**What we need**
A small, insect-inspired quadcopter that survives collisions. An integrator will fit out one customer's indoor flight hall with it. Researchers there try out control software among walls, nets and people, and crash many times a day.

**Goals**
- 20 aircraft a year.
- Carries 15 g of the customer's sensors; their shape changes with each experiment.
- Flies 5 minutes without payload, drawing 11 W at 3.7 V in hover.
- Steady enough for control work: no rotor tilts more than 1° under full thrust.

**Size and mass, without payload**
- Fits a 240 mm circle and a drawer 30 mm high.
- 60 g at most, because it flies near people.

**Crashes**
- Survives a 2 m fall on to concrete, payload aboard, with nothing broken.
- Back in flying condition within 1 s of lying free, untouched.
- A propeller that is jammed or knocked out of place loses its power without the operator.

**Fits in with**
- The hall's 3.7 V lithium-polymer chargers, whose leads end in BT2.0 connectors. The battery stays aboard while charging.
- The hall's 2.4 GHz radio transmitters.
- The integrator's own flight software.

**Use and upkeep**
- Indoors, dry, 10 to 35 °C.
- The integrator's technician repairs it on site with hand tools and a soldering iron.

**Open**
- Layout, materials, processes and suppliers.

## Design

**Stiff in flight, soft in a crash**

With payload the craft weighs up to 75 g at the limits; I aim for 51 g plus 15 g. Hover then takes 0.066 × 9.81 = 0.65 N, or 0.16 N a rotor. For control I want about twice that, so each rotor should give 0.32 N.

The fall is the harder case. From 2 m, 66 g brings 1.3 J. If a rigid craft stops in 2 mm, the mean force is 650 N. Across the end of an 80 mm arm, that puts 310 MPa into a solid 10 × 10 mm nylon bar, which bears about 45. Four such bars would also weigh 32 g. Rigid arms are out.

Arms that are always soft fail the other way. A 0.3 × 10 mm glass-fibre strip laid flat would bend some 16 mm under its share of thrust, 52 mm from its root. An insect's wing shows the way between: stiff up to a load, then it gives way and springs back. So I want a frame that is locked in flight and lets go above a set force.

**A star held by magnets**

The frame is a four-pointed star of eight strips standing on edge, two to an arm. Each strip is woven glass-epoxy, 0.3 mm thick and 10 deep. On edge its second moment is 25 mm⁴; sideways it is 0.0225, some 1,100 times less. With 0.16 N at 52 mm from the root, it slopes only 0.02° upward. Bent sideways by 55° over the 42 mm between motor holder and root, its radius is 44 mm and its surface strain 0.15 / 44 = 0.34%, which glass-epoxy bears many times over. The two strips of an arm are sewn together at the tip with thread, and that is their hinge.

Four connectors, each with two strip roots, lock the star to a central case. A snap catch was the alternative, but one that holds 2 N also needs a real push to close, and only a light spring is there to push. Magnets pull themselves shut. Each joint has two 3 mm balls in the case and two 2 × 2 mm cylinders in the connector, 10 mm apart. A ball stands 0.43 mm proud and sits in the 2.1 mm mouth of the cylinder's hole, touching the rim at 44°. It has no play until it slides out. I estimate 1.3 N of shear for one pair; a bench test must confirm it. Upper and lower pairs have opposite polarity, so a connector that returns one pitch too high is pushed away.

Ramps 0.5 mm deep round the connector's face let it ride over the balls when it comes back askew. Four rubber bands bring it back. Each is 34 mm long when free, 43 as fitted, and pulls with 0.5 N. More would shut the joints faster but would also pry at them in flight.

**Power across a joint that opens**

Wires from case to arm would keep a displaced rotor running. I put a two-pole spring contact in each joint instead, so an opening joint cuts its own motor. That favours brushed motors: brushless ones need three poles a joint.

The motor is a coreless 8.5 × 20 mm with a 55 mm propeller pressed on its 1 mm shaft. Without gears there is nothing to strip. It makes 0.77 mN·m an ampere: about 0.8 mN·m at the 1 A or so that hover with payload takes, against 1.5 rated. Full throttle takes 2.2 A and 1.7 mN·m, slightly above the rating, so that is for bursts; the peak is 4. A stalled motor takes up to 6.2 A and makes 4.8 mN·m, above that peak, so it must be cut off quickly; plugs and contacts bear 7.

Each arm hangs on two joints, and only one of them feeds its motor. If just the other opened, the contacts alone would leave the rotor its power. Plus over one joint and minus over the other would cure that, but one lead would then have to span the opening arm, slack, beside the propeller. So the board must do it. A second small processor, with a locked program, is to stand between the flight processor and the motor switches; it isn't in the model yet. Every 20 ms it opens each switch for 0.2 ms and reads the voltage on the motor's minus side. In hover the motor itself generates some 1.6 V, which leaves 3.7 − 1.6 = 2.1 V there. A jammed motor generates nothing and leaves 3.7 V; behind an open joint a resistor draws the reading down to 0.

An open joint thus cuts the next arm's motor as well, until it closes. A motor that doesn't turn for 0.1 s is cut off for 0.2 s, then tried for 0.1 s at a fifth of the voltage: 1.2 A, or 0.03 N at the blade's tip. If it turns, it gets full power back. Below a tenth of full throttle a motor gets nothing, since a slow one would look jammed. A rotor that comes free too late in one try waits 0.1 + 0.2 + 0.1 = 0.4 s at most; after the 0.4 s that I estimate for the frame to close, that makes 0.8 s of the 1 s allowed.

Five minutes at 11 W is 0.92 Wh. A 260 mAh cell holds 0.96 Wh. At 45C it gives 11.7 A, against 8.8 A with all motors at full throttle.

**Keeping the motor upright**

An arm must open in a crash, so its motor can be screwed to only one of the two strips. Hung on that strip alone, 0.32 N at 5.1 mm would twist it by some 9°. The holder's foot therefore has a shoulder under both strips. Thrust lifts both, and in a crash the free strip slides off. The holder is a slit cup whose top 4.5 mm grip the can, and its foot stands on the floor.

**The case**

The cell lies under the control board, which keeps the case 40 mm across. Two rings, four posts and four joint faces are all that remains of the wall between eight windows. Thin glass-epoxy covers close both ends, with 3 mm of visco-elastic foam outside. When the joints open, the case lands without the arms: about 33 g with payload. Its 0.65 J over 2.1 mm of crush is 310 N, or 0.26 MPa on the pad. Connectors and strips carry the same foam.

**How it is made**

At 20 a year I want no moulds or dies. Case, connectors and holders are sintered in PA12 nylon powder. The powder scatters by about half of what a ball stands proud, so seats are drilled in jigs, and magnets and contacts are bedded in epoxy against a setting gauge. Strips, covers and foam are cut by laser. The board is a four-layer FR4 with flight processor, gyro, receiver and four motor switches, and must also take the cut-off processor; its 31 mm aerial is a quarter wave at 2.4 GHz. Motors, propellers, cell, magnets, contacts and screws are bought.

**Leads, assembly and repair**

From each connector two leads run to sleeved splices, then a slack twisted pair goes to the motor, so the arm can open. The cell's leads leave through a window to a BT2.0 plug outside the case. That plug is the main switch, and it comes off for the charger.

Contacts go into the case first, then the wired board from below, up against its lugs, the motor plugs, the cell socket and the balls. The lower cover brings the cell with it. Four quarter frames, each a connector with two strips, snap on. Then the tips are sewn, the bands tied, and motors and propellers fitted. The upper cover follows, and the cell is plugged in last.

For repair, a motor pulls up out of its cup and is respliced. Four screws free the cell. A broken strip means a new quarter frame, since strips are glued.

**Check**

Three needs are missed: guards on the propellers, a sure power cut and, by my estimate, 5 minutes of flight. The model that follows has no guards, no cut-off processor and too small a cell, and it can't be released until these are put right.

- Circle 240 mm, height 30: met as drawn, 210 and 26; the guards must stay within both.
- 60 g: not shown yet. It is 51 g without guards; they and a larger cell have to be weighed in.
- 15 g payload: to be tested. I aim for 1.28 N of thrust for 0.65 N of weight, but the cell sags at full throttle; the joints' hold is to be tested too. There is no mount; it is stuck to the case and covers foam there, and under the case it would also lift the feet off the floor. A mount that leaves the foam free has to be drawn.
- 5 minutes at 11 W and 3.7 V: missed, by my estimate, until a larger cell is in, then to be tested. The sum gives 5.2 minutes to an empty cell without guards, so there is hardly any reserve. At 3 A, some 11C, the cell gives less than its rating, so a larger one has to be worked in. With payload I expect about 3.5.
- Rotor tilt of 1°: to be tested. The strips use 0.02°; seating of joints and holders decides the rest.
- 2 m fall: to be tested. The feet under the motors are bare nylon and touch down with the foam. Upside down, the propeller hubs stand 2 mm above the pad and land first. The load on hubs, shafts and feet has to be worked out before release.
- Flying condition within 1 s: to be tested; I estimate 0.4 s for the frame to close, and 0.8 at most until every motor can have its power back. On its back it can't take off; whether it must right itself is still to be asked of the buyer.
- Power cut: missed until the cut-off processor is in, then to be tested. A joint cuts its own motor, and that processor must cut the next arm's motor and any jammed one, whatever the researchers' software does. A freed rotor starts again by itself, so the throttle must be at zero before a hand frees one.
- Chargers, battery aboard: met; the cell's own BT2.0 plug, once pulled, hangs 20 mm out of the case for the charger's lead.
- 2.4 GHz radio: to be tested for range. The buyer must also name the transmitters' protocol, to choose the receiver by.
- Repair on site: met, with spare quarter frames, and spare cases with balls and contacts already bedded.
- 20 a year: met without moulds or dies.
- Integrator's own flight software: to be tested on this board.
- 10 to 35 °C: to be tested, above all the motors' grip.

Three weak spots remain. The first is the want of guards: against a wall square to the case's flats, blades reach 77 mm from the centre and arm tips only 74. They can also cut people, so each propeller must have a guard. The 60 g limit leaves 9 g for all four and the larger cell's added weight, but hover power grows as weight to the power 1.5, and with so much the present cell would last only some 4 minutes without payload; beyond some 1.5 g in all it would fall short even at its full rating, and thrust, flight time and the arms' opening have to be worked out again with them. The joints' margin is thin: with the weakest magnets I estimate that they hold a thrust difference of 0.41 N between neighbours, against 0.32 at full yaw. And the nylon cups relax when hot, so their grip must be tested on a warm motor.

design.py (build123d, millimetres) builds the pieces and their assembly, and ends with product, the parts list, where each made piece names the folder of its shop programs. Its other words: bodies: what moves as one, the first standing still; joins: how the copies of a body hold; joints: a tree, each at 0 in the pose drawn; flexible: thin and springy; stops: copies that meet at the end of a range; loops: pins that close a linkage; springs: their two ends; cables: drawn only; order: each copy with the way it comes from, and how far; show: about six seconds of the product at work; slings: cloth or cord fast to two bodies; carries: the load of its use; yearly: how many are made in a year; spec: the ratings, loads, sizes and flows of such a product; drives: what moves each axis; tools: tool points with their payload; balances: it walks, flies, swims or balances. Part 1 of 2:

FILE: design.py
import math

from build123d import *


# Layout. Arm n points to 90 n - 45 degrees; joint n, at 90 n degrees, feeds its motor.
QUARTERS = (1, 2, 3, 4)
PAIR = (0.5, -0.5)  # two of a kind, either side of a middle
MID_Z = 12  # middle plane of case, strips, joints and motors
ROTOR_R = 70
TIP_R = 104.7  # 105 over the knot
STRIP_ANGLE = 8.5  # each strip leans so far toward its arm's middle line
FOAM = 3
GLASS = 0.3  # fibreglass sheet
PLAY = 0.2  # glue line in printed pockets
LEAD_IN = 0.3
DRILL_STOCK = 0.05  # printed pilots and seats come out small, and are drilled so much over their drawn size
JOINT_TRAVEL = 25  # how far a connector stands off the case in a crash
ROOT_BEND = 55  # how far a strip bends either way, until the frame lies flat

# Screws, 1.6 mm slotted miniature pan head, thread-forming
SCREW_D, SCREW_PITCH, SCREW_CLEAR, SCREW_PILOT = 1.6, 0.5, 2, 1.2
SCREW_HEAD_D, SCREW_HEAD_H, SCREW_SLOT = 2.8, 0.85, 0.4
LONG_SCREW, SHORT_SCREW = 5, 3.5  # each engages two diameters or more

# Case
CASE_D, CASE_FLAT = 40, 19
CASE_H = 2 * (MID_Z - FOAM - GLASS)
CASE_INNER_R = 16.7
RING_H = 2
FACE_W, FACE_T = 11, 2.4  # the four joint faces
POST_W = 4
WINDOW_CORNER = 1.5
COVER_SCREW_R, COVER_HOLE_DEPTH = 18.3, 6
PAD_NOTCH = 3.2
LUG_D, LUG_H, LUG_WEB = 4, 4.2, 3
CELL_PLAY = 0.5  # round the cell: the bay is 32.5 x 21
STOP_AT, STOP_L, STOP_W, STOP_H = (-8, 13), 10, 4, 1.4  # the block behind the cell's socket, clear of the board's way in

# Magnetic joint. Upper magnets point north outward, lower ones inward. Each ball seats on the rim of its detent, at 44 degrees, without play,
# and slips off it at about 1.3 N.
# Balls, cylinders, contacts and targets are bedded in epoxy against a setting gauge on the mating face, whose magnets turn the balls and draw them out.
MAGNET_PITCH = 10
BALL_D, BALL_SEAT, BALL_BACK = 3, 3.05, 2.8  # the seat's shoulder lies a glue line behind the ball
MAGNET_D, MAGNET_L, MAGNET_SEAT = 2, 2, 2.05  # the cylinder goes in from behind, against the gauge's ball; its seat's mouth is the detent
CONNECTOR_T, CONNECTOR_W, CONNECTOR_H = 5, 10, 16
RAMP_DEPTH, END_RAMP, SIDE_RAMP = 0.5, 1.6, 1.4  # a connector that comes back askew rides over balls and plungers on these
LEAD_POCKET_W, LEAD_POCKET_DEPTH, LEAD_CHANNEL_H = 3, 1.7, 2
TONGUE_L, TONGUE_GAP, ROOT_DEPTH, FORK_CORNER = 3.2, 5, 1.3, 0.6  # forked root of a strip

# Two-pole spring contact and its target, 2.54 mm pitch. Free, a plunger's dome stands 0.5 proud of the case
PIN_PITCH = 2.54
BLOCK_W, BLOCK_H = 2 * PIN_PITCH, PIN_PITCH
CONTACT_BLOCK_L, CONTACT_SETBACK = 2.8, 0.8
BARREL_D, PLUNGER_D, TAIL_D = 1.5, 1, 0.6
TAIL_BACK, TAIL_RISE, TAIL_BEND = 5.3, 4.4, 0.8
TARGET_BLOCK_L, TARGET_D, TARGET_STUB = 2.6, 1.8, 1
MOTOR_PLUG_H, MOTOR_PLUG_BORE, KEY_L, KEY_W = 3.8, 2.6, 1.8, 1  # the plug on a contact's tails

# Strip; stations run from its tip
STRIP_H, TIP_H = 10, 2.6
TIP_HOLE_AT, TIP_HOLE_D, TIP_NOTCH = 2.3, 0.8, 0.6
EAR_HOLE_AT, EAR_HOLE_PITCH = 41.5, 5
FOAM_END_AT = 44.5
FOAM_BEND = 3  # inside radius
THREAD_D, THREAD_PLAY, TIP_KNOT_D = 0.3, 0.02, 1.8  # the lashing's turns as one, its knot as a bead

# Motor holder
CUP_D, CUP_H, CUP_FLOOR = 10.25, 18.5, 0.8
FOOT_D, FOOT_H, SHOULDER_LEAD_IN = 12, MID_Z - STRIP_H / 2, 0.4  # both strips stand on the foot's shoulder
LEDGE_W, LEDGE_H = 0.6, 0.8  # the shoulder goes on along the ear
GRIP_D = 8.3  # the can springs the cup's rim 0.2 open, and is held with some 10 N
RELIEF_D, RELIEF_H, SEAT_RECESS = 8.7, 14, 6  # below the grip the bore stays as printed, and clears the can; room for the leads under it
CUP_SLIT, CUP_SLIT_ANGLE = 1.5, -130
EAR_T, EAR_END_AT, EAR_CORNER = SHORT_SCREW - GLASS, 43.7, 1
DUCT_W, DUCT_R, DUCT_H, DUCT_WALL = 3.6, 7.3, 5.5, 0.9

# Coreless motor 8.5 x 20
MOTOR_D, MOTOR_L, CAN_T = 8.5, 20, 0.35
NOSE_D, NOSE_H = 3, 0.5
SHAFT_D, SHAFT_OUT = 1, 3.6
BRUSH_CAP_H, COMMUTATOR_D = 3, 1.6
CORE_D, CORE_L, SLEEVE_D, BUSH_L = 6.2, 13, 2, 2
WINDING_D, WINDING_T, WINDING_L = 7.4, 0.4, 14.5

# Propeller, 55 mm
HUB_D, HUB_H, HUB_BORE, HUB_GAP = 3.8, 3.3, 0.98, 0.2  # the bore grips the 1 mm shaft
BLADE_Z, BLADE_CAMBER = 1.9, 0.05  # above the hub's foot; share of the chord
BLADE = (  # radius, chord, lead of its middle, angle, thickness
    (1, 3, 0, 38, 1.3), (3, 4.6, 0, 31, 1.1), (5, 5.8, 0, 26, 0.9), (8, 7, 0, 21, 0.8), (11, 7.7, 0, 18, 0.7),
    (14, 7.9, 0, 16, 0.7), (17, 7.8, 0, 14, 0.6), (20, 7.4, 0, 12, 0.6), (23, 6.8, 0, 11, 0.5),
    (25.5, 6.1, 0, 10, 0.5), (26.9, 5.3, 0.1, 10, 0.4), (27.5, 3.8, 0.5, 10, 0.3))
PROPELLER_ANGLES = {1: 139, 2: 42, 3: 139, 4: 31}

# Rubber band
BAND_D, BAND_Z, KNOT_D, LOOP_D = 1.2, 11, 2.6, 0.8  # knots as beads
BAND_TAIL = 7  # the loose end, outside the strip
BAND_CORD, BAND_FREE = 1.4, 34  # unstretched, from knot to strip; it sits 43 long, drawn down to 1.2, and pulls with 0.5 N: more pries the joints

# Autopilot, on the 20 x 20 mm flight-controller hole pattern
BOARD_W, BOARD_T, BOARD_CORNER, BOARD_Z = 25, 1, 3.5, 12.6
BOARD_HOLE_PITCH = 20
MOTOR_PAD_R, MOTOR_PAD_ASIDE = 11.2, 3.6  # beside each joint's middle, so that the leads arch over to their plug
SUPPLY_PADS = ((3.9, 6.3), (1.4, 6.3))  # plus and minus
AERIAL_AT, AERIAL_D, AERIAL_RISE, AERIAL_L = (-8, -7.2), 0.6, 6, 31  # a quarter wave at 2.4 GHz

# Cell 652030, with its protection module, and its BT2.0 plug
CELL_L, CELL_W, CELL_T, CELL_EDGE = 31.5, 20, 6.5, 1.8
TERRACE_L, TERRACE_T = 4, 4.5  # its taped end, with the module
TAPE_L, TAPE_W, TAPE_T = 20, 12, 0.5
CELL_PAD_L, CELL_PAD_W, CELL_PAD_T = 26.5, 19, 1  # keeps pins and screw heads off the pouch in a crash
PLUG_W, PLUG_H, PLUG_L, PLUG_NOSE, PLUG_PITCH, PLUG_PIN = 5.8, 3.6, 4, 4, 2.4, 1  # its grip stands outside the case, but inside the flattened frame
GRIP_GROOVE, GRIP_PITCH = 0.8, 1.8
SOCKET_L, SOCKET_WALL, SOCKET_AT = 7, 0.5, 21  # its mouth along arm 2, low in the far window

# Leads, slack. Places are along each arm, across it and above the floor.
WIRE_D, CELL_WIRE_D, TWIST = 0.7, 1.2, 9
CELL_LOOP = (  # the cell's plus and minus lead, in arm 2: from its taped end, out through a window, and round the post to the plug
    ((16.2, 6, 7.7), (22, 7, 7.7), (29.5, 4.5, 2)),
    ((16.2, 6, 6.4), (21.5, 6.8, 6.4), (30, 2.5, 0.5)))
LOOP_BEHIND = 4.6  # how far it stands behind the plug
SUPPLY_RISERS = ((6.3, 13.3), (3.9, 14.3))  # where the socket's leads rise past the board's edge
SPLICE_D, SPLICE_L = 1.5, 6
SPLICES = {  # plus and minus sleeve: its inner mouth, and a place that it points to
    1: (((28, 1, 13.5), (35, 3, 13)), ((27.4, 3.1, 13.5), (34.4, 5.1, 13))),
    2: (((24.5, 3.5, 16), (31, 1.5, 16)), ((25.1, 5.6, 16), (31.6, 3.6, 16))),
    3: (((27, 1.5, 13.5), (33, -1.5, 10.5)), ((28, 3.3, 13.5), (34, 0.3, 10.5))),
    4: (((28.5, 4, 14), (34, 7, 13.5)), ((23.5, 8.7, 15.5), (30, 8.7, 14)))}
SLACK = {  # the twisted pair's way from there to the holder
    1: ((39, 5, 13), (46, 6.5, 12.5), (53, 5.5, 12), (59, 2.5, 10.5)),
    2: ((35, 1, 16), (42, -1.5, 16), (50, -2.8, 15.5), (57, -2, 13)),
    3: ((37.5, -3.2, 9.3), (44, -5, 9.3), (51, -3.5, 10.5), (58, -1, 10.5)),
    4: ((39, 7.5, 13), (44.5, 5.5, 13), (51, 2.5, 12.5), (58, 0, 11))}

# Worked out
SIN, COS = math.sin(math.radians(STRIP_ANGLE)), math.cos(math.radians(STRIP_ANGLE))
CASE_BOTTOM, CASE_TOP = MID_Z - CASE_H / 2, MID_Z + CASE_H / 2
WINDOW_FROM = math.degrees(math.asin(FACE_W / 2 / CASE_INNER_R))  # degrees from a joint's middle
WINDOW_TO = 45 - math.degrees(math.asin(POST_W / 2 / CASE_INNER_R))
WINDOW_ANGLE = (WINDOW_FROM + WINDOW_TO) / 2
BOARD_TOP = BOARD_Z + BOARD_T
MOTOR_TOP, MOTOR_SEAT = MID_Z + MOTOR_L / 2, MID_Z - MOTOR_L / 2
MOTOR_AT = (TIP_R - ROTOR_R) * COS  # station of the motor's axis
ROOT_AT = (TIP_R * math.sqrt(0.5) - CONNECTOR_W / 2) / math.sin(math.radians(45 + STRIP_ANGLE))  # where a strip enters its connector
DETENT_D = MAGNET_SEAT + DRILL_STOCK
BALL_X = -math.sqrt(BALL_D**2 - DETENT_D**2) / 2
BALL_PROUD = BALL_X + BALL_D / 2
BALL_SEAT_DEPTH = math.sqrt(BALL_D**2 - BALL_BACK**2) / 2 - BALL_X + PLAY
CELL_Z = CASE_BOTTOM + TAPE_T
CELL = Rot(0, 0, 180) * Pos(0, 0, CELL_Z)
LUG_R = BOARD_HOLE_PITCH * math.sqrt(0.5)
SOCKET_W, SOCKET_H = PLUG_W + 2 * SOCKET_WALL, PLUG_H + 2 * SOCKET_WALL
PLUG = Rot(0, 0, 135) * Pos(SOCKET_AT, -(POST_W + SOCKET_W) / 2 - PLAY, CASE_BOTTOM + RING_H + SOCKET_H / 2)
MOTOR_PLUG = Pos(-TAIL_BACK, 0, TAIL_RISE - MOTOR_PLUG_BORE)
LUGS = [Rot(0, 0, 90 * n - 45) * Pos(LUG_R, 0) for n in QUARTERS]
LIDS = (Pos(0, 0, CASE_TOP), Pos(0, 0, CASE_BOTTOM) * Rot(180, 0, 0))
UP = (Align.CENTER, Align.CENTER, Align.MIN)
DOWN = (Align.CENTER, Align.CENTER, Align.MAX)
OUT = (Align.MIN, Align.CENTER, Align.CENTER)
IN = (Align.MAX, Align.CENTER, Align.CENTER)


def arm(n):
    """x along arm n, from the middle of the floor."""
    return Rot(0, 0, 90 * n - 45)


def joint(n):
    """x outward, from the middle of joint n's mating face."""
    return Rot(0, 0, 90 * n) * Pos(CASE_FLAT, 0, MID_Z)


def strip(n, side):
    """x from arm n's tip along a strip's inner face, z outward. Side 1 carries the motor, side -1 the band."""
    return arm(n) * Plane((TIP_R, 0, MID_Z), (-COS, side * SIN, 0), (SIN, side * COS, 0)).location


def motor(n):
    return arm(n) * Pos(ROTOR_R, 0, MOTOR_TOP)


def hub(n):
    return Pos(motor(n).position) * Pos(0, 0, NOSE_H + HUB_GAP) * Rot(0, 0, PROPELLER_ANGLES[n])


def splice(n, pole):
    """z along a sleeve, from its inner mouth."""
    mouth, aim = SPLICES[n][pole]
    return arm(n) * Plane(mouth, z_dir=Vector(aim) - Vector(mouth)).location


def point(place, *xyz):
    return (place * Pos(*xyz)).position


def way(place, *xyz):
    return point(place, *xyz) - place.position


def case_outline():
    with BuildSketch() as outline:
        Circle(CASE_D / 2)
        Rectangle(2 * CASE_FLAT, 2 * CASE_FLAT, mode=Mode.INTERSECT)
    return outline.sketch


def make_case():
    """Origin in its middle."""
    with BuildPart() as case:
        extrude(case_outline(), CASE_H / 2, both=True)
        with BuildSketch():
            Circle(CASE_INNER_R)
            Rectangle(2 * (CASE_FLAT - FACE_T), 2 * (CASE_FLAT - FACE_T), mode=Mode.INTERSECT)
        extrude(amount=CASE_H / 2, both=True, mode=Mode.SUBTRACT)
        # eight windows leave two rings, four joint faces and four posts
        width = 2 * CASE_INNER_R * math.sin(math.radians(WINDOW_TO - WINDOW_FROM) / 2)
        angles = [90 * n + side * WINDOW_ANGLE for n in QUARTERS for side in (1, -1)]
        with BuildSketch(*[Plane.YZ.rotated((0, 0, angle)).offset(CASE_INNER_R - 1) for angle in angles]):
            RectangleRounded(width, CASE_H - 2 * RING_H, WINDOW_CORNER)
        extrude(amount=CASE_D / 4, mode=Mode.SUBTRACT)
        # the cell goes in from below
        with BuildSketch(Plane.XY.offset(-CASE_H / 2)):
            RectangleRounded(CELL_L + 2 * CELL_PLAY, CELL_W + 2 * CELL_PLAY, CELL_EDGE + CELL_PLAY)
        extrude(amount=TAPE_T + CELL_T + CELL_PLAY, mode=Mode.SUBTRACT)
        # one window is widened for the socket, which stands on the lower ring; a block on the wall behind it takes a blow on the plug
        with Locations((*STOP_AT, -CASE_H / 2)):
            Box(STOP_L, STOP_W, RING_H + STOP_H, align=Align.MIN)
        with Locations(Pos(0, 0, -MID_Z) * PLUG * Pos(-SOCKET_L, 0, -SOCKET_H / 2)):
            Box(2 * SOCKET_L, SOCKET_W + 2 * PLAY, SOCKET_H + PLAY, align=(Align.MIN, Align.CENTER, Align.MIN), mode=Mode.SUBTRACT)
        # lugs for the autopilot
        with BuildSketch(Plane.XY.offset(BOARD_TOP - MID_Z)):
            with Locations(*LUGS):
                Circle(LUG_D / 2)
                Rectangle(CASE_INNER_R + 1 - LUG_R, LUG_WEB, align=(Align.MIN, Align.CENTER))
                Circle(SCREW_PILOT / 2, mode=Mode.SUBTRACT)
        extrude(amount=LUG_H)
        # both ends of each post take a cover screw
        for face in (Plane.XY.offset(CASE_H / 2), -Plane.XY.offset(-CASE_H / 2)):
            with Locations(face), PolarLocations(COVER_SCREW_R, 4, 45):
                CounterSinkHole(SCREW_PILOT / 2, SCREW_D / 2, COVER_HOLE_DEPTH, 90)
        # in each joint face two ball seats, and between them the spring contact's pocket
        with Locations(*[Plane.YZ.rotated((0, 0, 90 * n)).offset(CASE_FLAT) for n in QUARTERS]):
            with GridLocations(0, MAGNET_PITCH, 1, 2):
                CounterSinkHole(BALL_SEAT / 2, BALL_SEAT / 2 + LEAD_IN, BALL_SEAT_DEPTH, 90)
                Hole(BALL_BACK / 2, FACE_T + 1)
            Box(PIN_PITCH + BARREL_D + 2 * PLAY, BARREL_D + 2 * PLAY, FACE_T, align=DOWN, mode=Mode.SUBTRACT)
            with Locations((0, 0, -CONTACT_SETBACK)):
                Box(BLOCK_W + 2 * PLAY, BLOCK_H + 2 * PLAY, FACE_T, align=DOWN, mode=Mode.SUBTRACT)
    return case.part


def cover_outline():
    with BuildSketch() as outline:
        add(case_outline())
        with PolarLocations(COVER_SCREW_R, 4, 45):
            Circle(SCREW_CLEAR / 2, mode=Mode.SUBTRACT)
    return outline.sketch


def make_cover():
    # closes the case under each pad; the lower one is the cell's hatch
    with BuildPart() as cover:
        extrude(cover_outline(), GLASS)
    return cover.part


def pad_outline():
    with BuildSketch() as outline:
        add(case_outline())
        with PolarLocations(COVER_SCREW_R + PAD_NOTCH / 2, 4, 45):
            SlotCenterToCenter(PAD_NOTCH, PAD_NOTCH, mode=Mode.SUBTRACT)
    return outline.sketch


def make_case_pad():
    with BuildPart() as pad:
        extrude(pad_outline(), FOAM)
    return pad.part


def strip_outline(more=0.0):
    """With more, both edges and its fork have that much room: the slot that takes it."""
    root, end, edge = ROOT_AT + ROOT_DEPTH + more, ROOT_AT + TONGUE_L, STRIP_H / 2 + more
    half = [(0, TIP_H / 2), (MOTOR_AT, edge), (end, edge), (end, TONGUE_GAP / 2 - more), (root, TONGUE_GAP / 2 - more)]
    with BuildSketch() as outline:
        Polygon(*[(x, -y) for x, y in half], *half[::-1], align=None)
        fillet(vertices().group_by(Axis.X)[-2], FORK_CORNER)
        with Locations((TIP_NOTCH - TIP_HOLE_D, 0)):
            SlotCenterToCenter(TIP_HOLE_D, TIP_HOLE_D, mode=Mode.SUBTRACT)
        with Locations((TIP_HOLE_AT, 0)):
            Circle(TIP_HOLE_D / 2, mode=Mode.SUBTRACT)
        with Locations((EAR_HOLE_AT, 0)), GridLocations(0, EAR_HOLE_PITCH, 1, 2):
            Circle(SCREW_CLEAR / 2, mode=Mode.SUBTRACT)
    return outline.sketch


def make_strip():
    """Origin at its tip."""
    with BuildPart() as leaf:
        extrude(strip_outline(), GLASS)
    return leaf.part


def strips_at_joint():
    """Where a connector's two strips lie, seen from that connector."""
    return [joint(1).inverse() * strip(1, 1), joint(1).inverse() * strip(2, -1)]


def make_connector():
    """Origin in the middle of the face that meets the case."""
    with BuildPart() as connector:
        with Locations((RAMP_DEPTH, 0, 0)):
            Box(CONNECTOR_T - RAMP_DEPTH, CONNECTOR_W, CONNECTOR_H, align=OUT)
        # ramps all round the face
        with BuildSketch(Plane.YZ):
            Rectangle(CONNECTOR_W - 2 * SIDE_RAMP, CONNECTOR_H - 2 * END_RAMP)
        with BuildSketch(Plane.YZ.offset(RAMP_DEPTH)):
            Rectangle(CONNECTOR_W, CONNECTOR_H)
        loft(ruled=True)
        # the cylinders' seats go right through; their mouths in the face are the balls' detents
        with Locations(Plane.YZ.offset(CONNECTOR_T)), GridLocations(0, MAGNET_PITCH, 1, 2):
            CounterSinkHole(MAGNET_SEAT / 2, MAGNET_SEAT / 2 + LEAD_IN / 2, CONNECTOR_T, 90)
        # the target lies against one side of its pocket, flush with the face; behind it is the way up for its leads, which are potted there
        with Locations((0, PLAY, 0)):
            Box(TARGET_BLOCK_L + PLAY, BLOCK_W + 2 * PLAY, BLOCK_H + 2 * PLAY, align=OUT, mode=Mode.SUBTRACT)
        Box(CONNECTOR_T, PIN_PITCH + TARGET_D + 2 * PLAY, TARGET_D + 2 * PLAY, align=OUT, mode=Mode.SUBTRACT)
        # at the top the way turns into a channel toward the motor's strip
        top, floor = CONNECTOR_H / 2, CONNECTOR_H / 2 - LEAD_CHANNEL_H
        with BuildSketch(Plane.YZ.offset(CONNECTOR_T)):
            Polygon((-LEAD_POCKET_W / 2, 0), (LEAD_POCKET_W / 2, 0), (LEAD_POCKET_W / 2, top), (-CONNECTOR_W / 2, top), (-CONNECTOR_W / 2, floor),
                    (-LEAD_POCKET_W / 2, floor), align=None)
            fillet(vertices().group_by(Axis.Y)[1].sort_by(Axis.X)[-1], LEAD_POCKET_W / 2)
        extrude(amount=-LEAD_POCKET_DEPTH, mode=Mode.SUBTRACT)
        # a slot for each strip, with a glue line at both edges. While the epoxy sets, a flat jig holds the connector on the gauge's balls
        # and carries both strips' lower edges level, so that the tips of neighbouring quarters meet within 0.2
        for place in strips_at_joint():
            with BuildSketch(place):
                add(strip_outline(PLAY))
            extrude(amount=GLASS + PLAY, mode=Mode.SUBTRACT)
    return connector.part


def make_joint_pad():
    with BuildPart() as pad:
        Box(CONNECTOR_W, CONNECTOR_H, FOAM, align=UP)
    return pad.part


def arm_foam_sizes():
    """Its straight length, and the angle through which its root curves round to the side of the joint pad."""
    place, outer = strips_at_joint()[1], FOAM_BEND + FOAM
    end, run = point(place, FOAM_END_AT, 0, GLASS), way(place, -1, 0, 0)
    corner = 45 - STRIP_ANGLE
    to_corner, tangent = (end.X - CONNECTOR_T) / run.X, outer * math.tan(math.radians(corner / 2))
    under_pad = CONNECTOR_W / 2 - (end.Y - to_corner * run.Y - tangent)
    return to_corner - tangent, corner - math.degrees(math.asin(under_pad / outer))


def make_arm_foam():
    """Origin at its outer end, on the face that is stuck to the strip."""
    straight, angle = arm_foam_sizes()
    with BuildPart() as foam:
        with BuildSketch(Plane.YZ.offset(straight)) as section:
            Rectangle(STRIP_H, FOAM, align=(Align.CENTER, Align.MIN))
        revolve(axis=Axis((straight, 0, FOAM + FOAM_BEND), (0, -1, 0)), revolution_arc=angle)
        extrude(section.sketch, -straight)
    return foam.part


def ear_face():
    """The face of a holder's ear that lies on its strip, seen from that holder."""
    return Plane(Pos(-ROTOR_R, 0, 0) * arm(1).inverse() * strip(1, 1))


def make_motor_holder():
    """Origin on the floor under the motor, x toward the arm's tip.

    It is screwed to one strip only, but under thrust its shoulder lifts the other too: the motor hangs between both and twists neither.
    In a crash that strip slides off the shoulder, and its band draws it on again.
    """
    with BuildPart() as holder:
        Cylinder(FOOT_D / 2, FOOT_H, align=UP)
        chamfer(holder.edges().group_by(Axis.Z)[-1], SHOULDER_LEAD_IN)
        with BuildSketch(), Locations((-DUCT_R / 2, 0)):
            RectangleRounded(DUCT_R, DUCT_W, DUCT_WALL)
        extrude(amount=DUCT_H)
        chamfer(holder.faces().sort_by(Axis.Z)[0].edges(), LEAD_IN)
        Cylinder(CUP_D / 2, CUP_H, align=UP)
        # the ear for the strip, and the ledge that squares the holder to the strip's lower edge
        with BuildSketch(ear_face()):
            with Locations((MOTOR_AT, 0)):
                Rectangle(EAR_END_AT - MOTOR_AT, STRIP_H, align=(Align.MIN, Align.CENTER))
            fillet(vertices().group_by(Axis.X)[-1].sort_by(Axis.Y)[-1], EAR_CORNER)
            with Locations((EAR_HOLE_AT, 0)), GridLocations(0, EAR_HOLE_PITCH, 1, 2):
                Circle(SCREW_PILOT / 2, mode=Mode.SUBTRACT)
        extrude(amount=-EAR_T)
        with Locations(ear_face().location * Pos(MOTOR_AT, -STRIP_H / 2, LEDGE_W)):
            Box(EAR_END_AT - MOTOR_AT, LEDGE_H, LEDGE_W + EAR_T, align=(Align.MIN, Align.MAX, Align.MAX))
        # the cup is slit down to the foot; that stays closed, and makes it a stiff collet
        with Locations((0, 0, CUP_H)):
            CounterSinkHole(GRIP_D / 2, GRIP_D / 2 + LEAD_IN, CUP_H - MOTOR_SEAT, 60)
            Hole(SEAT_RECESS / 2, CUP_H - CUP_FLOOR)
        with Locations((0, 0, MOTOR_SEAT)):
            Cylinder(RELIEF_D / 2, RELIEF_H - MOTOR_SEAT, align=UP, mode=Mode.SUBTRACT)
        with BuildSketch(Plane.YZ.rotated((0, 0, CUP_SLIT_ANGLE))), Locations((0, CUP_H)):
            SlotOverall(2 * (CUP_H - FOOT_H), CUP_SLIT, rotation=90)
        extrude(amount=FOOT_D, mode=Mode.SUBTRACT)
        # the leads' way from under the can, up the duct
        with Locations((0, 0, CUP_FLOOR)):
            Box(DUCT_R - DUCT_WALL, DUCT_W - 2 * DUCT_WALL, FOOT_H - CUP_FLOOR, align=(Align.MAX, Align.CENTER, Align.MIN), mode=Mode.SUBTRACT)
    return holder.part


def make_screw(length):
    with BuildPart() as screw:
        Cylinder(SCREW_HEAD_D / 2, SCREW_HEAD_H, align=UP)
        fillet(screw.edges().group_by(Axis.Z)[-1], SCREW_HEAD_H / 3)
        with Locations((0, 0, SCREW_HEAD_H)):
            Box(2 * SCREW_HEAD_D, SCREW_SLOT, SCREW_HEAD_H, mode=Mode.SUBTRACT)
        Cylinder(SCREW_D / 2, length, align=DOWN)
        chamfer(screw.edges().group_by(Axis.Z)[0], SCREW_PITCH / 2)
    return screw.part


def make_ball_magnet():
    with BuildPart() as ball:
        Sphere(BALL_D / 2)
    return ball.part


def make_cylinder_magnet():
    with BuildPart() as magnet:
        Cylinder(MAGNET_D / 2, MAGNET_L, align=UP)
        chamfer(magnet.edges().filter_by(GeomType.CIRCLE), LEAD_IN / 2)
    return magnet.part


def make_pin_block(length, bore):
    """The insulator of a spring contact or a target."""
    with BuildPart() as block:
        Box(length, BLOCK_W, BLOCK_H, align=OUT)
        with Locations(-Plane.YZ), GridLocations(PIN_PITCH, 0, 2, 1):
            Hole(bore / 2)
    return block.part


def make_contact_pin():
    """Barrel, plunger as pressed in, and upturned tail. Origin at the plunger's tip."""
    barrel_end = -CONTACT_SETBACK - CONTACT_BLOCK_L - LEAD_IN
    with BuildPart() as pin:
        with BuildLine():
            FilletPolyline((barrel_end, 0, 0), (-TAIL_BACK, 0, 0), (-TAIL_BACK, 0, TAIL_RISE), radius=TAIL_BEND)
        with BuildSketch(Plane.YZ.offset(barrel_end)):
            Circle(TAIL_D / 2)
        sweep()
        with Locations(Plane.YZ.offset(barrel_end)):
            Cylinder(BARREL_D / 2, CONTACT_BLOCK_L + LEAD_IN, align=UP)
            Cylinder(PLUNGER_D / 2, -barrel_end, align=UP)
        fillet(pin.faces().sort_by(Axis.X)[-1].edges(), 0.45 * PLUNGER_D)
    return pin.part


def make_motor_plug():
    """Origin under it, between the tails. Turned round, its key would meet the case's wall."""
    with BuildPart() as plug:
        with BuildSketch():
            Rectangle(BLOCK_H, BLOCK_W)
            Rectangle(BLOCK_H / 2 + KEY_L, KEY_W, align=(Align.MAX, Align.CENTER))
        extrude(amount=MOTOR_PLUG_H)
        with Locations(-Plane.XY), GridLocations(0, PIN_PITCH, 1, 2):
            CounterSinkHole(TAIL_D / 2, TAIL_D / 2 + LEAD_IN, MOTOR_PLUG_BORE, 90)
    return plug.part


def make_target_pin():
    with BuildPart() as pin:
        with Locations(Plane.YZ):
            Cylinder(TARGET_D / 2, TARGET_BLOCK_L + TARGET_STUB, align=UP)
    return pin.part


def make_motor_can():
    """The motor's pieces have their origin on its front face."""
    with BuildPart() as can:
        Cylinder(MOTOR_D / 2, MOTOR_L, align=DOWN)
        fillet(can.edges().group_by(Axis.Z)[-1], 0.5)
        with Locations((0, 0, -CAN_T)):
            Cylinder(MOTOR_D / 2 - CAN_T, MOTOR_L, align=DOWN, mode=Mode.SUBTRACT)
        Hole(SLEEVE_D / 2)
    return can.part


def make_motor_bearing():
    """A sleeve with a sintered bush at each end."""
    with BuildPart() as sleeve:
        Cylinder(NOSE_D / 2, NOSE_H, align=UP)
        Cylinder(SLEEVE_D / 2, CORE_L + 1, align=DOWN)
        Hole(SHAFT_D / 2 + 0.02)
        with Locations((0, 0, NOSE_H - BUSH_L)):
            Cylinder(SHAFT_D / 2 + 0.2, CORE_L + 1 + NOSE_H - 2 * BUSH_L, align=DOWN, mode=Mode.SUBTRACT)
    return sleeve.part


def make_motor_magnet():
    with BuildPart() as magnet:
        with Locations((0, 0, -CAN_T)):
            Cylinder(CORE_D / 2, CORE_L, align=DOWN)
        Hole(SLEEVE_D / 2)
    return magnet.part


def make_motor_brush_cap():
    with BuildPart() as cap:
        with Locations((0, 0, BRUSH_CAP_H - MOTOR_L)):
            Cylinder(MOTOR_D / 2 - CAN_T, BRUSH_CAP_H, align=DOWN)
            Hole(COMMUTATOR_D / 2 + 0.03, BRUSH_CAP_H - 1)
    return cap.part


def make_motor_winding():
    """The hollow winding on its carrier and commutator."""
    with BuildPart() as winding:
        with Locations((0, 0, -1)):
            Cylinder(WINDING_D / 2, WINDING_L, align=DOWN)
            Cylinder(WINDING_D / 2 - WINDING_T, CORE_L + 0.1, align=DOWN, mode=Mode.SUBTRACT)
        with Locations((0, 0, -1 - WINDING_L)):
            Cylinder(COMMUTATOR_D / 2, BRUSH_CAP_H, align=DOWN)
        Hole(SHAFT_D / 2)
    return winding.part


def make_motor_shaft():
    with BuildPart() as shaft:
        with Locations((0, 0, SHAFT_OUT)):
            Cylinder(SHAFT_D / 2, SHAFT_OUT + MOTOR_L - 1.05, align=DOWN)
        chamfer(shaft.edges().filter_by(GeomType.CIRCLE), 0.1)
    return shaft.part


def blade_section(radius, chord, lead, angle, thick):
    """A cambered section whose leading edge is toward +y."""
    plane = Plane((radius, lead, BLADE_Z), (0, math.cos(math.radians(angle)), math.sin(math.radians(angle))), (1, 0, 0))
    camber = BLADE_CAMBER * chord
    stations = ((0.5, -0.5, 0), (0.4, -0.1, 0.35), (0.15, 0.5, 0.5), (-0.25, 0.2, 0.3), (-0.5, -0.5, 0))  # shares of chord, camber, thickness
    with BuildSketch(plane) as section:
        with BuildLine():
            for side in (1, -1):
                Spline(*[(x * chord, y * camber + side * t * thick) for x, y, t in stations])
        make_face()
    return section.sketch.face()


def make_propeller(clockwise):
    """Origin at the foot of the hub."""
    sections = [blade_section(*row) for row in BLADE]
    with BuildPart() as blade:
        loft(sections)
        if clockwise:
            mirror(about=Plane.XZ, mode=Mode.REPLACE)
    with BuildPart() as propeller:
        Cylinder(HUB_D / 2, HUB_H, align=UP)
        fillet(propeller.edges().group_by(Axis.Z)[-1], 0.6)
        with PolarLocations(0, 2):
            add(blade.part)
        Hole(HUB_BORE / 2, SHAFT_OUT - NOSE_H - HUB_GAP)
    return propeller.part


def strip_at_tip(side):
    """Where one of an arm's strips lies, seen from that arm's tip."""
    return Pos(-TIP_R, 0, -MID_Z) * arm(1).inverse() * strip(1, side)


def make_tip_loop():
    """One thread lashes both strips in a figure of eight: out through one's hole, along its outer face, through the notches, and between the strips
    to the other's hole. It crosses itself in the notches, so it stays taut as the arm opens. Origin at the arm's tip."""
    off = THREAD_D / 2 + THREAD_PLAY
    seat = math.sqrt(((TIP_HOLE_D - THREAD_D) / 2) ** 2 - off**2)
    hole, notch = TIP_HOLE_AT - seat, TIP_NOTCH - TIP_HOLE_D / 2 + seat
    corners = []
    for side in (1, -1):
        this, other = strip_at_tip(side), strip_at_tip(-side)
        corners += [point(this, notch, off, -notch * SIN / COS), point(other, hole, -off, -off), point(other, hole, off, GLASS + off), point(other, notch, off, GLASS + off)]
    last = corners[-1] + (corners[0] - corners[-1]) / 2  # both ends lie in the knot
    with BuildPart() as loop:
        with BuildLine():
            turn = FilletPolyline(*corners, last, radius=1.2 * off)
        with BuildSketch(Plane(turn @ 0, z_dir=turn % 0)):
            Circle(THREAD_D / 2)
        sweep()
    return loop.part


def make_tip_knot():
    """The thread's ends, knotted over its crossing in the notches. Origin at the arm's tip."""
    with BuildPart() as knot:
        with Locations((THREAD_D - TIP_KNOT_D / 2, 0, 0)):
            Sphere(TIP_KNOT_D / 2)
        for side in (1, -1):
            with BuildSketch(strip_at_tip(side)):
                add(strip_outline())
            extrude(amount=GLASS, mode=Mode.SUBTRACT)
    return knot.part


def band_way():
    """Along an arm: the knot at the post, then out through the strip's upper hole and back through the lower."""
    place = arm(1).inverse() * strip(1, -1)
    inner, outer, high = -0.7 * BAND_D, GLASS + BAND_D / 2, (EAR_HOLE_PITCH - SCREW_CLEAR + BAND_D) / 2
    eye = [point(place, EAR_HOLE_AT, y, z) for y, z in ((-high, inner), (-high, outer), (high, outer), (high, inner))]
    return [Vector(CASE_D / 2 + KNOT_D / 2, 0, BAND_Z), *eye]


def make_band():
    """Looped round a post of the case, and knotted through the two holes of a strip."""
    corners = band_way()
    inner, outer = math.sqrt(CASE_INNER_R**2 - (POST_W / 2) ** 2), CASE_D / 2
    wide = POST_W / 2 + (outer - inner) * math.tan(math.radians(45 - WINDOW_ANGLE))
    with BuildPart() as band:
        with BuildLine():
            FilletPolyline(*corners, radius=0.6 * BAND_D)
        with BuildSketch(Plane(corners[0], z_dir=corners[1] - corners[0])):
            Circle(BAND_D / 2)
        sweep()
        with BuildSketch(Plane.XY.offset(BAND_Z)):
            Polygon((inner, -POST_W / 2), (outer, -wide), (outer, wide), (inner, POST_W / 2), align=None)
            post = face()
            offset(amount=LOOP_D)
            add(post, mode=Mode.SUBTRACT)
        extrude(amount=LOOP_D / 2, both=True)
        with Locations(corners[0], corners[-1] + (corners[-1] - corners[-2]).normalized() * (KNOT_D - BAND_D) / 3):
            Sphere(KNOT_D / 2)
        # its loose end lies along the strip's outer face
        with Locations(arm(1).inverse() * strip(1, -1) * Plane.YZ.location * Pos(-EAR_HOLE_PITCH / 4, GLASS + BAND_D / 2, EAR_HOLE_AT)):
            Cylinder(0.45 * BAND_D, BAND_TAIL, align=DOWN)
    return band.part


def make_splice_sleeve():
    with BuildPart() as sleeve:
        Cylinder(SPLICE_D / 2, SPLICE_L, align=UP)
        chamfer(sleeve.edges().filter_by(GeomType.CIRCLE), 0.25)
        Hole(WIRE_D / 2)
    return sleeve.part


def make_autopilot():
    with BuildPart() as board:
        with BuildSketch():
            RectangleRounded(BOARD_W, BOARD_W, BOARD_CORNER)
            with Locations(*LUGS):
                Circle(SCREW_CLEAR / 2, mode=Mode.SUBTRACT)
        extrude(amount=BOARD_T)
    return board.part


def make_aerial():
    """Up from its pad, then level, round the case's middle and inside the motor leads. Origin on top of the board's middle."""
    foot = Vector(*AERIAL_AT)
    with BuildPart() as aerial:
        with BuildLine():
            stem = FilletPolyline(foot, (foot.X, foot.Y, AERIAL_RISE), (0, foot.Y, AERIAL_RISE), radius=4 * AERIAL_D)
            JernArc(stem @ 1, stem % 1, -foot.Y, math.degrees((AERIAL_L - stem.length) / -foot.Y))
        with BuildSketch(Plane(foot)):
            Circle(AERIAL_D / 2)
        sweep()
    return aerial.part


def make_cell():
    with BuildPart() as cell:
        with Locations((-TERRACE_L / 2, 0)):
            Box(CELL_L - TERRACE_L, CELL_W, CELL_T, align=UP)
        fillet(cell.edges(), CELL_EDGE)
        with BuildSketch(Plane.XY.offset((CELL_T - TERRACE_T) / 2)), Locations((CELL_L / 2, 0)):
            RectangleRounded(2 * TERRACE_L, CELL_W - 2, CELL_EDGE, align=(Align.MAX, Align.CENTER))
        extrude(amount=TERRACE_T)
    return cell.part


def make_cell_tape():
    with BuildPart() as tape:
        Box(TAPE_L, TAPE_W, TAPE_T, align=UP)
    return tape.part


def make_cell_pad():
    with BuildPart() as pad:
        Box(CELL_PAD_L, CELL_PAD_W, CELL_PAD_T, align=UP)
    return pad.part


def plug_section(more=0.0):
    """Two cut corners key it."""
    with BuildSketch(Plane.YZ) as section:
        Rectangle(PLUG_W + more, PLUG_H + more)
        chamfer(section.vertices().group_by(Axis.Y)[-1], PLUG_H / 4)
    return section.sketch


def make_cell_plug():
    """Origin in the socket's mouth. Its grip is moulded over the solder joints, and grooved above and below for finger and thumb."""
    with BuildPart() as plug:
        extrude(plug_section(), PLUG_L)
        extrude(plug_section(), -PLUG_NOSE)
        with Locations((PLUG_L / 2, 0, 0)), Locations(Plane.XZ), GridLocations(GRIP_PITCH, PLUG_H, 2, 2):
            Cylinder(GRIP_GROOVE / 2, PLUG_W, mode=Mode.SUBTRACT)
        chamfer(plug.faces().sort_by(Axis.X)[0].edges(), LEAD_IN)
        with Locations(-Plane.YZ.offset(-PLUG_NOSE)), GridLocations(PLUG_PITCH, 0, 2, 1):
            Hole(PLUG_PIN / 2, PLUG_NOSE)
    return plug.part


def make_cell_socket():
    """Origin in its mouth. Its two leads leave at the back."""
    with BuildPart() as socket:
        Box(SOCKET_L, SOCKET_W, SOCKET_H, align=IN)
        extrude(plug_section(0.05), -PLUG_NOSE, mode=Mode.SUBTRACT)
        chamfer(socket.faces().sort_by(Axis.X)[-1].inner_wires()[0].edges(), SOCKET_WALL / 2)
        with Locations(Plane.YZ.offset(-PLUG_NOSE)), GridLocations(PLUG_PITCH, 0, 2, 1):
            Cylinder(PLUG_PIN / 2, PLUG_NOSE - 1, align=UP)
    return socket.part

if __name__ == "__main__":
    leaf, long_screw, short_screw = make_strip(), make_screw(LONG_SCREW), make_screw(SHORT_SCREW)
    cover, pad, connector, holder = make_cover(), make_case_pad(), make_connector(), make_motor_holder()
    joint_pad, arm_foam = make_joint_pad(), make_arm_foam()
    ball, magnet, band, sleeve = make_ball_magnet(), make_cylinder_magnet(), make_band(), make_splice_sleeve()
    tip_loop, tip_knot, motor_plug = make_tip_loop(), make_tip_knot(), make_motor_plug()
    contact_block, contact_pin = make_pin_block(CONTACT_BLOCK_L, BARREL_D), make_contact_pin()
    target_block, target_pin = make_pin_block(TARGET_BLOCK_L, TARGET_D), make_target_pin()
    can, bearing, core, cap = make_motor_can(), make_motor_bearing(), make_motor_magnet(), make_motor_brush_cap()
    winding, shaft = make_motor_winding(), make_motor_shaft()
    anticlockwise, clockwise = make_propeller(False), make_propeller(True)
    assembly = Compound(children=[
        Pos(0, 0, MID_Z) * make_case(),  # Case-1
        *[lid * cover for lid in LIDS],  # Cover
        *[lid * Pos(0, 0, GLASS) * pad for lid in LIDS],  # Case pad
        *[lid * arm(n) * Pos(COVER_SCREW_R, 0, GLASS) * long_screw for lid in LIDS for n in QUARTERS],  # Cover screw
        *[joint(n) * Pos(BALL_X, 0, k * MAGNET_PITCH) * ball for k in PAIR for n in QUARTERS],  # Ball magnet
        *[joint(n) * Pos(-CONTACT_SETBACK - CONTACT_BLOCK_L, 0, 0) * contact_block for n in QUARTERS],  # Contact block
        *[joint(n) * Pos(0, k * PIN_PITCH, 0) * contact_pin for k in PAIR for n in QUARTERS],  # Contact pin
        *[joint(n) * MOTOR_PLUG * motor_plug for n in QUARTERS],  # Motor plug
        Pos(0, 0, BOARD_Z) * make_autopilot(),  # Autopilot-1
        *[lug * Pos(0, 0, BOARD_Z) * Rot(180, 0, 0) * long_screw for lug in LUGS],  # Board screw
        Pos(0, 0, BOARD_TOP) * make_aerial(),  # Aerial-1
        PLUG * make_cell_socket(),  # Cell socket-1
        PLUG * make_cell_plug(),  # Cell plug-1
        CELL * make_cell(),  # Cell-1
        CELL * Pos(-TERRACE_L / 2, 0, -TAPE_T) * make_cell_tape(),  # Cell tape-1
        CELL * Pos(-TERRACE_L / 2, 0, CELL_T) * make_cell_pad(),  # Cell pad-1
        *[joint(n) * connector for n in QUARTERS],  # Connector
        *[joint(n) * Pos(BALL_PROUD, 0, k * MAGNET_PITCH) * Rot(0, 90, 0) * magnet for k in PAIR for n in QUARTERS],  # Cylinder magnet
        *[joint(n) * target_block for n in QUARTERS],  # Target block
        *[joint(n) * Pos(0, k * PIN_PITCH, 0) * target_pin for k in PAIR for n in QUARTERS],  # Target pin
        *[joint(n) * Plane.YZ.offset(CONNECTOR_T).location * joint_pad for n in QUARTERS],  # Joint pad
        *[strip(n, side) * leaf for side in (1, -1) for n in QUARTERS],  # Strip
        *[strip(n, side) * Pos(FOAM_END_AT, 0, GLASS) * arm_foam for side in (1, -1) for n in QUARTERS],  # Arm foam
        *[arm(n) * Pos(TIP_R, 0, MID_Z) * tip_loop for n in QUARTERS],  # Tip loop
        *[arm(n) * Pos(TIP_R, 0, MID_Z) * tip_knot for n in QUARTERS],  # Tip knot
        *[arm(n) * band for n in QUARTERS],  # Band
        *[splice(n, pole) * sleeve for pole in (0, 1) for n in QUARTERS],  # Splice sleeve
        *[arm(n) * Pos(ROTOR_R, 0, 0) * holder for n in QUARTERS],  # Motor holder
        *[strip(n, 1) * Pos(EAR_HOLE_AT, k * EAR_HOLE_PITCH, GLASS) * short_screw for k in PAIR for n in QUARTERS],  # Holder screw
        *[motor(n) * can for n in QUARTERS],  # Motor can
        *[motor(n) * bearing for n in QUARTERS],  # Motor bearing
        *[motor(n) * core for n in QUARTERS],  # Motor magnet
        *[motor(n) * cap for n in QUARTERS],  # Motor brush cap
        *[motor(n) * winding for n in QUARTERS],  # Motor winding
        *[motor(n) * shaft for n in QUARTERS],  # Motor shaft
        hub(1) * anticlockwise,  # Black propeller CCW-1
        hub(2) * clockwise,  # Black propeller CW-1
        hub(3) * anticlockwise,  # Orange propeller CCW-1
        hub(4) * clockwise,  # Orange propeller CW-1
    ])


BLACK, YELLOW, ORANGE, NATURAL = "#1a1a18 plastic", "#c3c40c plastic", "#d23a08 plastic", "#bdb596 plastic"
LEAD_COLOURS = {1: ("white", "black"), 2: ("red", "blue"), 3: ("white", "black"), 4: ("red", "blue")}
PROPELLERS = {1: "Black propeller CCW-1", 2: "Black propeller CW-1", 3: "Orange propeller CCW-1", 4: "Orange propeller CW-1"}
PAYLOAD_KG, THRUST_N = 0.015, 0.32
SPIN = {1: 1, 2: -1, 3: 1, 4: -1}
MOTOR = "coreless motor 8.5 x 20, shaft 1, 3.7 V, 2.2 A, 46000 rpm"
CONTACT = "spring-loaded contact, 2 poles, 2.54 pitch, right-angle tails, 7 A, stroke 1.4, 0.5 N a pin when pressed in by 0.5"
TARGET = "target connector for spring contacts, 2 poles, 2.54 pitch, 7 A"
STATOR = ("Motor can", "Motor bearing", "Motor magnet", "Motor brush cap")
ROTOR = ("Motor winding", "Motor shaft")
Z, DOWNWARD = [0, 0, 1], [0, 0, -1]


def both(piece, n):
    """The two copies of a piece that quarter n has."""
    return [f"{piece}-{n}", f"{piece}-{n + 4}"]


def following(n):
    return n % 4 + 1


def screw_entry(length, grams):
    return {"bought": f"thread-forming pan-head screw for plastics 1.6 x {length}, slotted", "material": "stainless steel 304", "finish": "stainless steel", "grams": grams,
            "threads": [{"male": True, "d": SCREW_D, "pitch": -SCREW_PITCH, "from": [0, 0, 0], "to": [0, 0, -length]}]}


def propeller_entry(hand, finish):
    return {"bought": f"two-blade propeller 55 mm, {hand}, for a 1 mm shaft", "material": "PP", "finish": finish, "grams": 0.25}


def thread_entry(how):
    return {"bought": f"polyester sewing thread 0.3 mm, {how}", "material": "fabric", "finish": "#4a1c18 plastic", "grams": 0.005, "flexible": True}


def quarter_bodies(n):
    return {f"connector {n}": [f"Connector-{n}", *both("Cylinder magnet", n), f"Target block-{n}", *both("Target pin", n), f"Joint pad-{n}"],
            f"motor strip {n}": [f"Strip-{n}", f"Arm foam-{n}", f"Motor holder-{n}", *both("Holder screw", n), *[f"{p}-{n}" for p in STATOR],
                                 f"Tip loop-{n}", f"Tip knot-{n}", *both("Splice sleeve", n)],
            f"band strip {n}": [f"Strip-{n + 4}", f"Arm foam-{n + 4}"],
            f"rotor {n}": [*[f"{p}-{n}" for p in ROTOR], PROPELLERS[n]]}


def quarter_joins(n):
    m = following(n)
    return [*[[copy, "Case-1", "glue"] for copy in (*both("Ball magnet", n), f"Contact block-{n}")],
            *[[copy, f"Connector-{n}", "glue"] for copy in (*both("Cylinder magnet", n), f"Target block-{n}", f"Joint pad-{n}", f"Strip-{n}", f"Strip-{m + 4}")],
            *[[foam, leaf, "glue"] for foam, leaf in zip(both("Arm foam", n), both("Strip", n))],
            [f"Motor can-{n}", f"Motor holder-{n}", "clamp"], [PROPELLERS[n], f"Motor shaft-{n}", "press"],
            [f"Motor plug-{n}", f"Contact pin-{n}", "press"],  # its sprung contacts grip both tails, and it pulls off by hand
            *[[f"Tip loop-{n}", leaf, "tie"] for leaf in both("Strip", n)], [f"Tip knot-{n}", f"Tip loop-{n}", "tie"]]


def quarter_joints(n):
    """A connector leaves the case, its two strips bend at their roots, and the rotor turns."""
    m = following(n)
    # a freed connector moves every way, tethered by the bands, and a strip bends along its length
    return [{"name": f"magnetic joint {n}", "type": "slide", "on": "case", "moves": f"connector {n}", "at": joint(n).position, "axis": way(joint(n), 1, 0, 0),
             "range": [0, JOINT_TRAVEL], "comes_out": True, "holds_by": [f"Ball magnet-{n}", f"Cylinder magnet-{n}"]},  # the lower pair holds too
            {"name": f"motor strip root {n}", "type": "hinge", "on": f"connector {n}", "moves": f"motor strip {n}", "at": point(strip(n, 1), ROOT_AT, 0, GLASS / 2), "axis": Z,
             "range": [-ROOT_BEND, ROOT_BEND], "flexes": f"Strip-{n}"},
            {"name": f"band strip root {m}", "type": "hinge", "on": f"connector {n}", "moves": f"band strip {m}", "at": point(strip(m, -1), ROOT_AT, 0, GLASS / 2), "axis": Z,
             "range": [-ROOT_BEND, ROOT_BEND], "flexes": f"Strip-{m + 4}"},
            {"name": f"rotor {n}", "type": "hinge", "on": f"motor strip {n}", "moves": f"rotor {n}", "at": motor(n).position, "axis": [0, 0, SPIN[n]]}]


def twisted_pair(n, pole):
    """Places on one lead of the pair, from behind its sleeve to above the holder's duct."""
    middle = Edge.make_spline([Vector(p) for p in SLACK[n]])
    count = round(6 * middle.length / TWIST)
    half_turns = 2 * round(middle.length / TWIST)
    places = []
    for i in range(count + 1):
        tangent, turn = middle % (i / count), math.pi * (half_turns * i / count + pole)
        across = tangent.cross(Vector(Z)).normalized()
        places.append(middle @ (i / count) + (across * math.cos(turn) + across.cross(tangent) * math.sin(turn)) * 0.55 * WIRE_D)
    return places


def lead(body, d, corners):
    """Places on a lead that rounds its corners at three diameters."""
    line = FilletPolyline(*corners, radius=3 * d)
    count = math.ceil(line.length / (2 * d))
    return [[body, line @ (i / count), line % (i / count)] for i in range(count + 1)]


def quarter_cables(n):
    """For each pole: board to the spring contact's plug, target to splice, splice to motor."""
    cables, on_strip, on_connector = [], f"motor strip {n}", f"connector {n}"
    for pole, k in enumerate(PAIR):
        here, sleeve_at, y = joint(n), splice(n, pole), k * PIN_PITCH
        inner = {"d": WIRE_D, "finish": ("#c9a80e plastic", "black plastic")[pole]}
        pad, plug = point(here, MOTOR_PAD_R - CASE_FLAT, y + MOTOR_PAD_ASIDE, BOARD_TOP - MID_Z), point(here * MOTOR_PLUG, 0, y, MOTOR_PLUG_H)
        arch = plug.Z + 3.1 * WIRE_D
        cables.append({**inner, "through": lead("case", WIRE_D, [pad, (pad.X, pad.Y, arch), (plug.X, plug.Y, arch), plug])})
        x, y, channel = CONNECTOR_T - LEAD_POCKET_DEPTH / 2 - 1.1 * k * WIRE_D, k * (LEAD_POCKET_W - 1.2 * WIRE_D), (CONNECTOR_H - LEAD_CHANNEL_H) / 2
        cables.append({**inner, "through": [
            *lead(on_connector, WIRE_D, [point(here, TARGET_BLOCK_L + TARGET_STUB + WIRE_D / 4, y, TARGET_D / 4), point(here, x, y / 4, channel), point(here, x, -CONNECTOR_W / 2, channel)]),
            [on_strip, sleeve_at.position, way(sleeve_at, 0, 0, 1)],
            [on_strip, point(sleeve_at, 0, 0, SPLICE_L / 2), way(sleeve_at, 0, 0, 1)]]})
        duct, y = ROTOR_R - DUCT_R + DUCT_WALL + WIRE_D, -1.2 * k * WIRE_D
        cables.append({"d": WIRE_D, "finish": f"{LEAD_COLOURS[n][pole]} plastic", "through": [
            [on_strip, point(sleeve_at, 0, 0, SPLICE_L / 2), way(sleeve_at, 0, 0, 1)],
            [on_strip, point(sleeve_at, 0, 0, SPLICE_L), way(sleeve_at, 0, 0, 1)],
            *[[on_strip, point(arm(n), *p)] for p in twisted_pair(n, pole)],
            [on_strip, point(arm(n), duct, y, DUCT_H), DOWNWARD],
            [on_strip, point(arm(n), duct, y, MOTOR_SEAT + 1.6), DOWNWARD],
            [on_strip, point(arm(n), duct + 2.5, y, CUP_FLOOR + 0.4), way(arm(n), 1, 0, 0)],
            [on_strip, point(arm(n), duct + 4.9, y, MOTOR_SEAT), way(arm(n), 0.3, 0, 1)]]})
    return cables


def supply_cables(pole):
    """The cell's own lead, in a slack loop outside the case to its plug, and the socket's, up past the board's edge and down into its pad."""
    y, bend, low = PAIR[pole] * PLUG_PITCH, 3.1 * CELL_WIRE_D, PLUG.position.Z
    riser, pad, arch = SUPPLY_RISERS[pole], SUPPLY_PADS[pole], BOARD_TOP + bend
    ways = ([*[point(arm(2), *p) for p in CELL_LOOP[pole]], point(PLUG, PLUG_L + LOOP_BEHIND, y, 0), point(PLUG, PLUG_L, y, 0)],
            [point(PLUG, -SOCKET_L, y, 0), point(PLUG, -SOCKET_L - 0.6 * bend, y, 0), (*riser, low), (*riser, arch), (*pad, arch), (*pad, BOARD_TOP)])
    return [{"d": CELL_WIRE_D, "finish": ("red rubber", "black rubber")[pole], "through": lead("case", CELL_WIRE_D, corners)} for corners in ways]


def quarter_steps(n):
    """A connector with its two strips, built aside; it snaps on to the case."""
    m, outward, ear = following(n), way(joint(n), 1, 0, 0), way(strip(n, 1), 0, 0, 1)
    return [{"group": f"quarter {n}", "steps": [
        {"put": [f"Connector-{n}"]},
        {"put": both("Cylinder magnet", n), "from": outward, "travel": 8},
        {"put": [f"Target block-{n}", *both("Target pin", n)], "from": -outward, "travel": 6},  # its leads are soldered on beforehand, away from the magnets
        {"put": [f"Strip-{n}"], "from": way(strip(n, 1), -1, 0, 0), "travel": 6},
        {"put": [f"Strip-{m + 4}"], "from": way(strip(m, -1), -1, 0, 0), "travel": 6},
        {"put": [f"Motor holder-{n}"], "from": -ear, "travel": 10},
        {"put": both("Holder screw", n), "from": ear, "travel": 6},
        {"put": [f"Arm foam-{n}", f"Arm foam-{m + 4}"], "from": outward, "travel": 15},
        {"put": [f"Joint pad-{n}"], "from": outward, "travel": 15}]},
        {"put": [f"@quarter {n}"], "from": outward, "travel": 70}]


def arm_steps(n):
    return [{"put": [f"Tip loop-{n}"], "in_place": "wound"},
            {"put": [f"Tip knot-{n}"], "in_place": "tied"},
            {"put": [f"Band-{n}"], "in_place": "tied"},
            {"put": [f"{p}-{n}" for p in STATOR + ROTOR], "from": Z, "travel": 25},
            {"put": both("Splice sleeve", n), "from": Z, "travel": 15},  # slid along the leads and shrunk
            {"put": [PROPELLERS[n]], "from": Z, "travel": 8}]


def spun(degrees):
    return {f"rotor {n}": degrees for n in QUARTERS}


def opened(*travels):
    return {f"magnetic joint {n}": travel for n, travel in zip(QUARTERS, travels)}


product = {
    "name": "Collision-resilient quadcopter",
    "yearly": 20,
    "pieces": {
        "Case": {"folder": "case", "material": "PA12", "finish": BLACK},
        "Connector": {"folder": "connector", "material": "PA12", "finish": BLACK},
        "Motor holder": {"folder": "motor_holder", "material": "PA12", "finish": BLACK, "flexible": True},  # only its slit cup, 0.8 to 1 thick, springs
        "Strip": {"folder": "strip", "material": "phenolic laminate", "finish": NATURAL, "flexible": True},  # the stock is woven glass-epoxy G10, which the shop does not list
        "Cover": {"folder": "cover", "material": "phenolic laminate", "finish": "#8f8c30 plastic"},  # the same sheet; the foam shows through it
        "Case pad": {"folder": "case_pad", "material": "foam", "finish": YELLOW},
        "Joint pad": {"folder": "joint_pad", "material": "foam", "finish": YELLOW},
        "Arm foam": {"folder": "arm_foam", "material": "foam", "finish": YELLOW},
        "Cell tape": {"folder": "cell_tape", "material": "foam", "finish": "dark grey plastic"},
        "Cell pad": {"folder": "cell_pad", "material": "foam", "finish": "dark grey plastic"},
        "Autopilot": {"folder": "autopilot", "material": "FR4", "finish": "green plastic"},
        "Cover screw": screw_entry(LONG_SCREW, 0.09),
        "Board screw": screw_entry(LONG_SCREW, 0.09),
        "Holder screw": screw_entry(SHORT_SCREW, 0.07),
        "Ball magnet": {"bought": "neodymium ball magnet 3 mm, N35", "material": "neodymium", "finish": "nickel", "grams": 0.11},
        "Cylinder magnet": {"bought": "neodymium cylinder magnet 2 x 2, N48", "material": "neodymium", "finish": "nickel", "grams": 0.05},
        "Contact block": {"bought": CONTACT, "material": "PBT-GF30", "finish": "dark grey plastic", "grams": 0.04},
        "Contact pin": {"bought": CONTACT, "material": "brass, gold plated", "finish": "gold", "grams": 0.05},
        "Target block": {"bought": TARGET, "material": "PBT-GF30", "finish": "dark grey plastic", "grams": 0.03},
        "Target pin": {"bought": TARGET, "material": "brass, gold plated", "finish": "gold", "grams": 0.07},
        "Motor plug": {"bought": "socket plug for 0.6 pins, 2 poles, 2.54 pitch, keyed, 7 A, with leads", "material": "PBT-GF30", "finish": "dark grey plastic", "grams": 0.1},
        "Motor can": {"bought": MOTOR, "material": "steel, nickel plated", "finish": "nickel", "grams": 1.5},
        "Motor bearing": {"bought": MOTOR, "material": "sintered bronze", "finish": "brass", "grams": 0.2},
        "Motor magnet": {"bought": MOTOR, "material": "neodymium", "finish": "nickel", "grams": 2.5},
        "Motor brush cap": {"bought": MOTOR, "material": "PBT-GF30", "finish": "black plastic", "grams": 0.2},
        "Motor winding": {"bought": MOTOR, "material": "copper", "finish": "copper", "grams": 0.6},
        "Motor shaft": {"bought": MOTOR, "material": "stainless steel", "finish": "steel", "grams": 0.15},
        "Black propeller CCW": propeller_entry("anticlockwise", BLACK),
        "Black propeller CW": propeller_entry("clockwise", BLACK),
        "Orange propeller CCW": propeller_entry("anticlockwise", ORANGE),
        "Orange propeller CW": propeller_entry("clockwise", ORANGE),
        "Band": {"bought": f"rubber band {BAND_CORD} mm, cut and tied, free length {BAND_FREE}, 0.5 N as fitted", "material": "rubber NR", "finish": "#b0861c plastic", "grams": 0.07},
        "Tip loop": thread_entry("wound"),
        "Tip knot": thread_entry("knotted"),
        "Splice sleeve": {"bought": "heat-shrink sleeve 1.6 x 6", "material": "polyolefin", "finish": "black plastic", "grams": 0.01, "flexible": True},
        "Aerial": {"bought": "aerial wire 31 mm, insulated", "material": "copper wire in pvc", "finish": "grey plastic", "grams": 0.03, "flexible": True},
        "Cell": {"bought": "lithium polymer pouch cell 652030, 3.7 V, 260 mAh, 45C, 90C burst, with 15 A protection module and leads", "material": "foil pouch, lithium polymer",
                 "finish": "#1d4f8f plastic", "grams": 7.5},
        "Cell plug": {"bought": "BT2.0 battery plug with moulded grip, 2 poles, keyed, 9 A, 15 A burst", "material": "PA6", "finish": "white plastic", "grams": 0.35},
        "Cell socket": {"bought": "BT2.0 battery socket with leads, 2 poles, keyed, 9 A, 15 A burst", "material": "PA6", "finish": "white plastic", "grams": 0.25},
    },
    "bodies": {"case": ["Case-1"], **{name: copies for n in QUARTERS for name, copies in quarter_bodies(n).items()}},
    "joins": [["Case pad-1", "Cover-1", "glue"], ["Case pad-2", "Cover-2", "glue"], ["Cell tape-1", "Cover-2", "glue"], ["Cell-1", "Cell tape-1", "glue"],
              ["Cell pad-1", "Cell-1", "glue"], ["Cell socket-1", "Case-1", "glue"], ["Aerial-1", "Autopilot-1", "solder"],
              ["Cell plug-1", "Cell socket-1", "press"],  # its sprung contacts grip the pins, and it pulls off by hand
              *[join for n in QUARTERS for join in quarter_joins(n)]],
    "joints": [entry for n in QUARTERS for entry in quarter_joints(n)],
    "stops": [{"joint": f"magnetic joint {n}", "at": 0, "between": [f"Connector-{n}", "Case-1"]} for n in QUARTERS],
    "loops": [{"between": [f"motor strip {n}", f"band strip {n}"], "at": point(arm(n), TIP_R, 0, MID_Z), "axis": Z} for n in QUARTERS],
    "slings": [[f"Tip loop-{n}", f"motor strip {n}", f"band strip {n}"] for n in QUARTERS],
    "springs": [{"copy": f"Band-{n}", "from": ["case", point(arm(n), *band_way()[0])], "to": [f"band strip {n}", point(arm(n), *band_way()[1])]} for n in QUARTERS],
    "drives": [{"joint": f"rotor {n}", "by": [f"Motor can-{n}", f"Motor shaft-{n}"], "rated": 0.0015, "peak": 0.004, "speed": 46000 * 6} for n in QUARTERS],
    "tools": [{"on": "Case-1", "at": [0, 0, CASE_BOTTOM], "payload_kg": PAYLOAD_KG}],  # there is no mount: a payload is stuck to the case
    "carries": [{"on": ["Case-1"], "newtons": 9.81 * PAYLOAD_KG}],
    "balances": True,
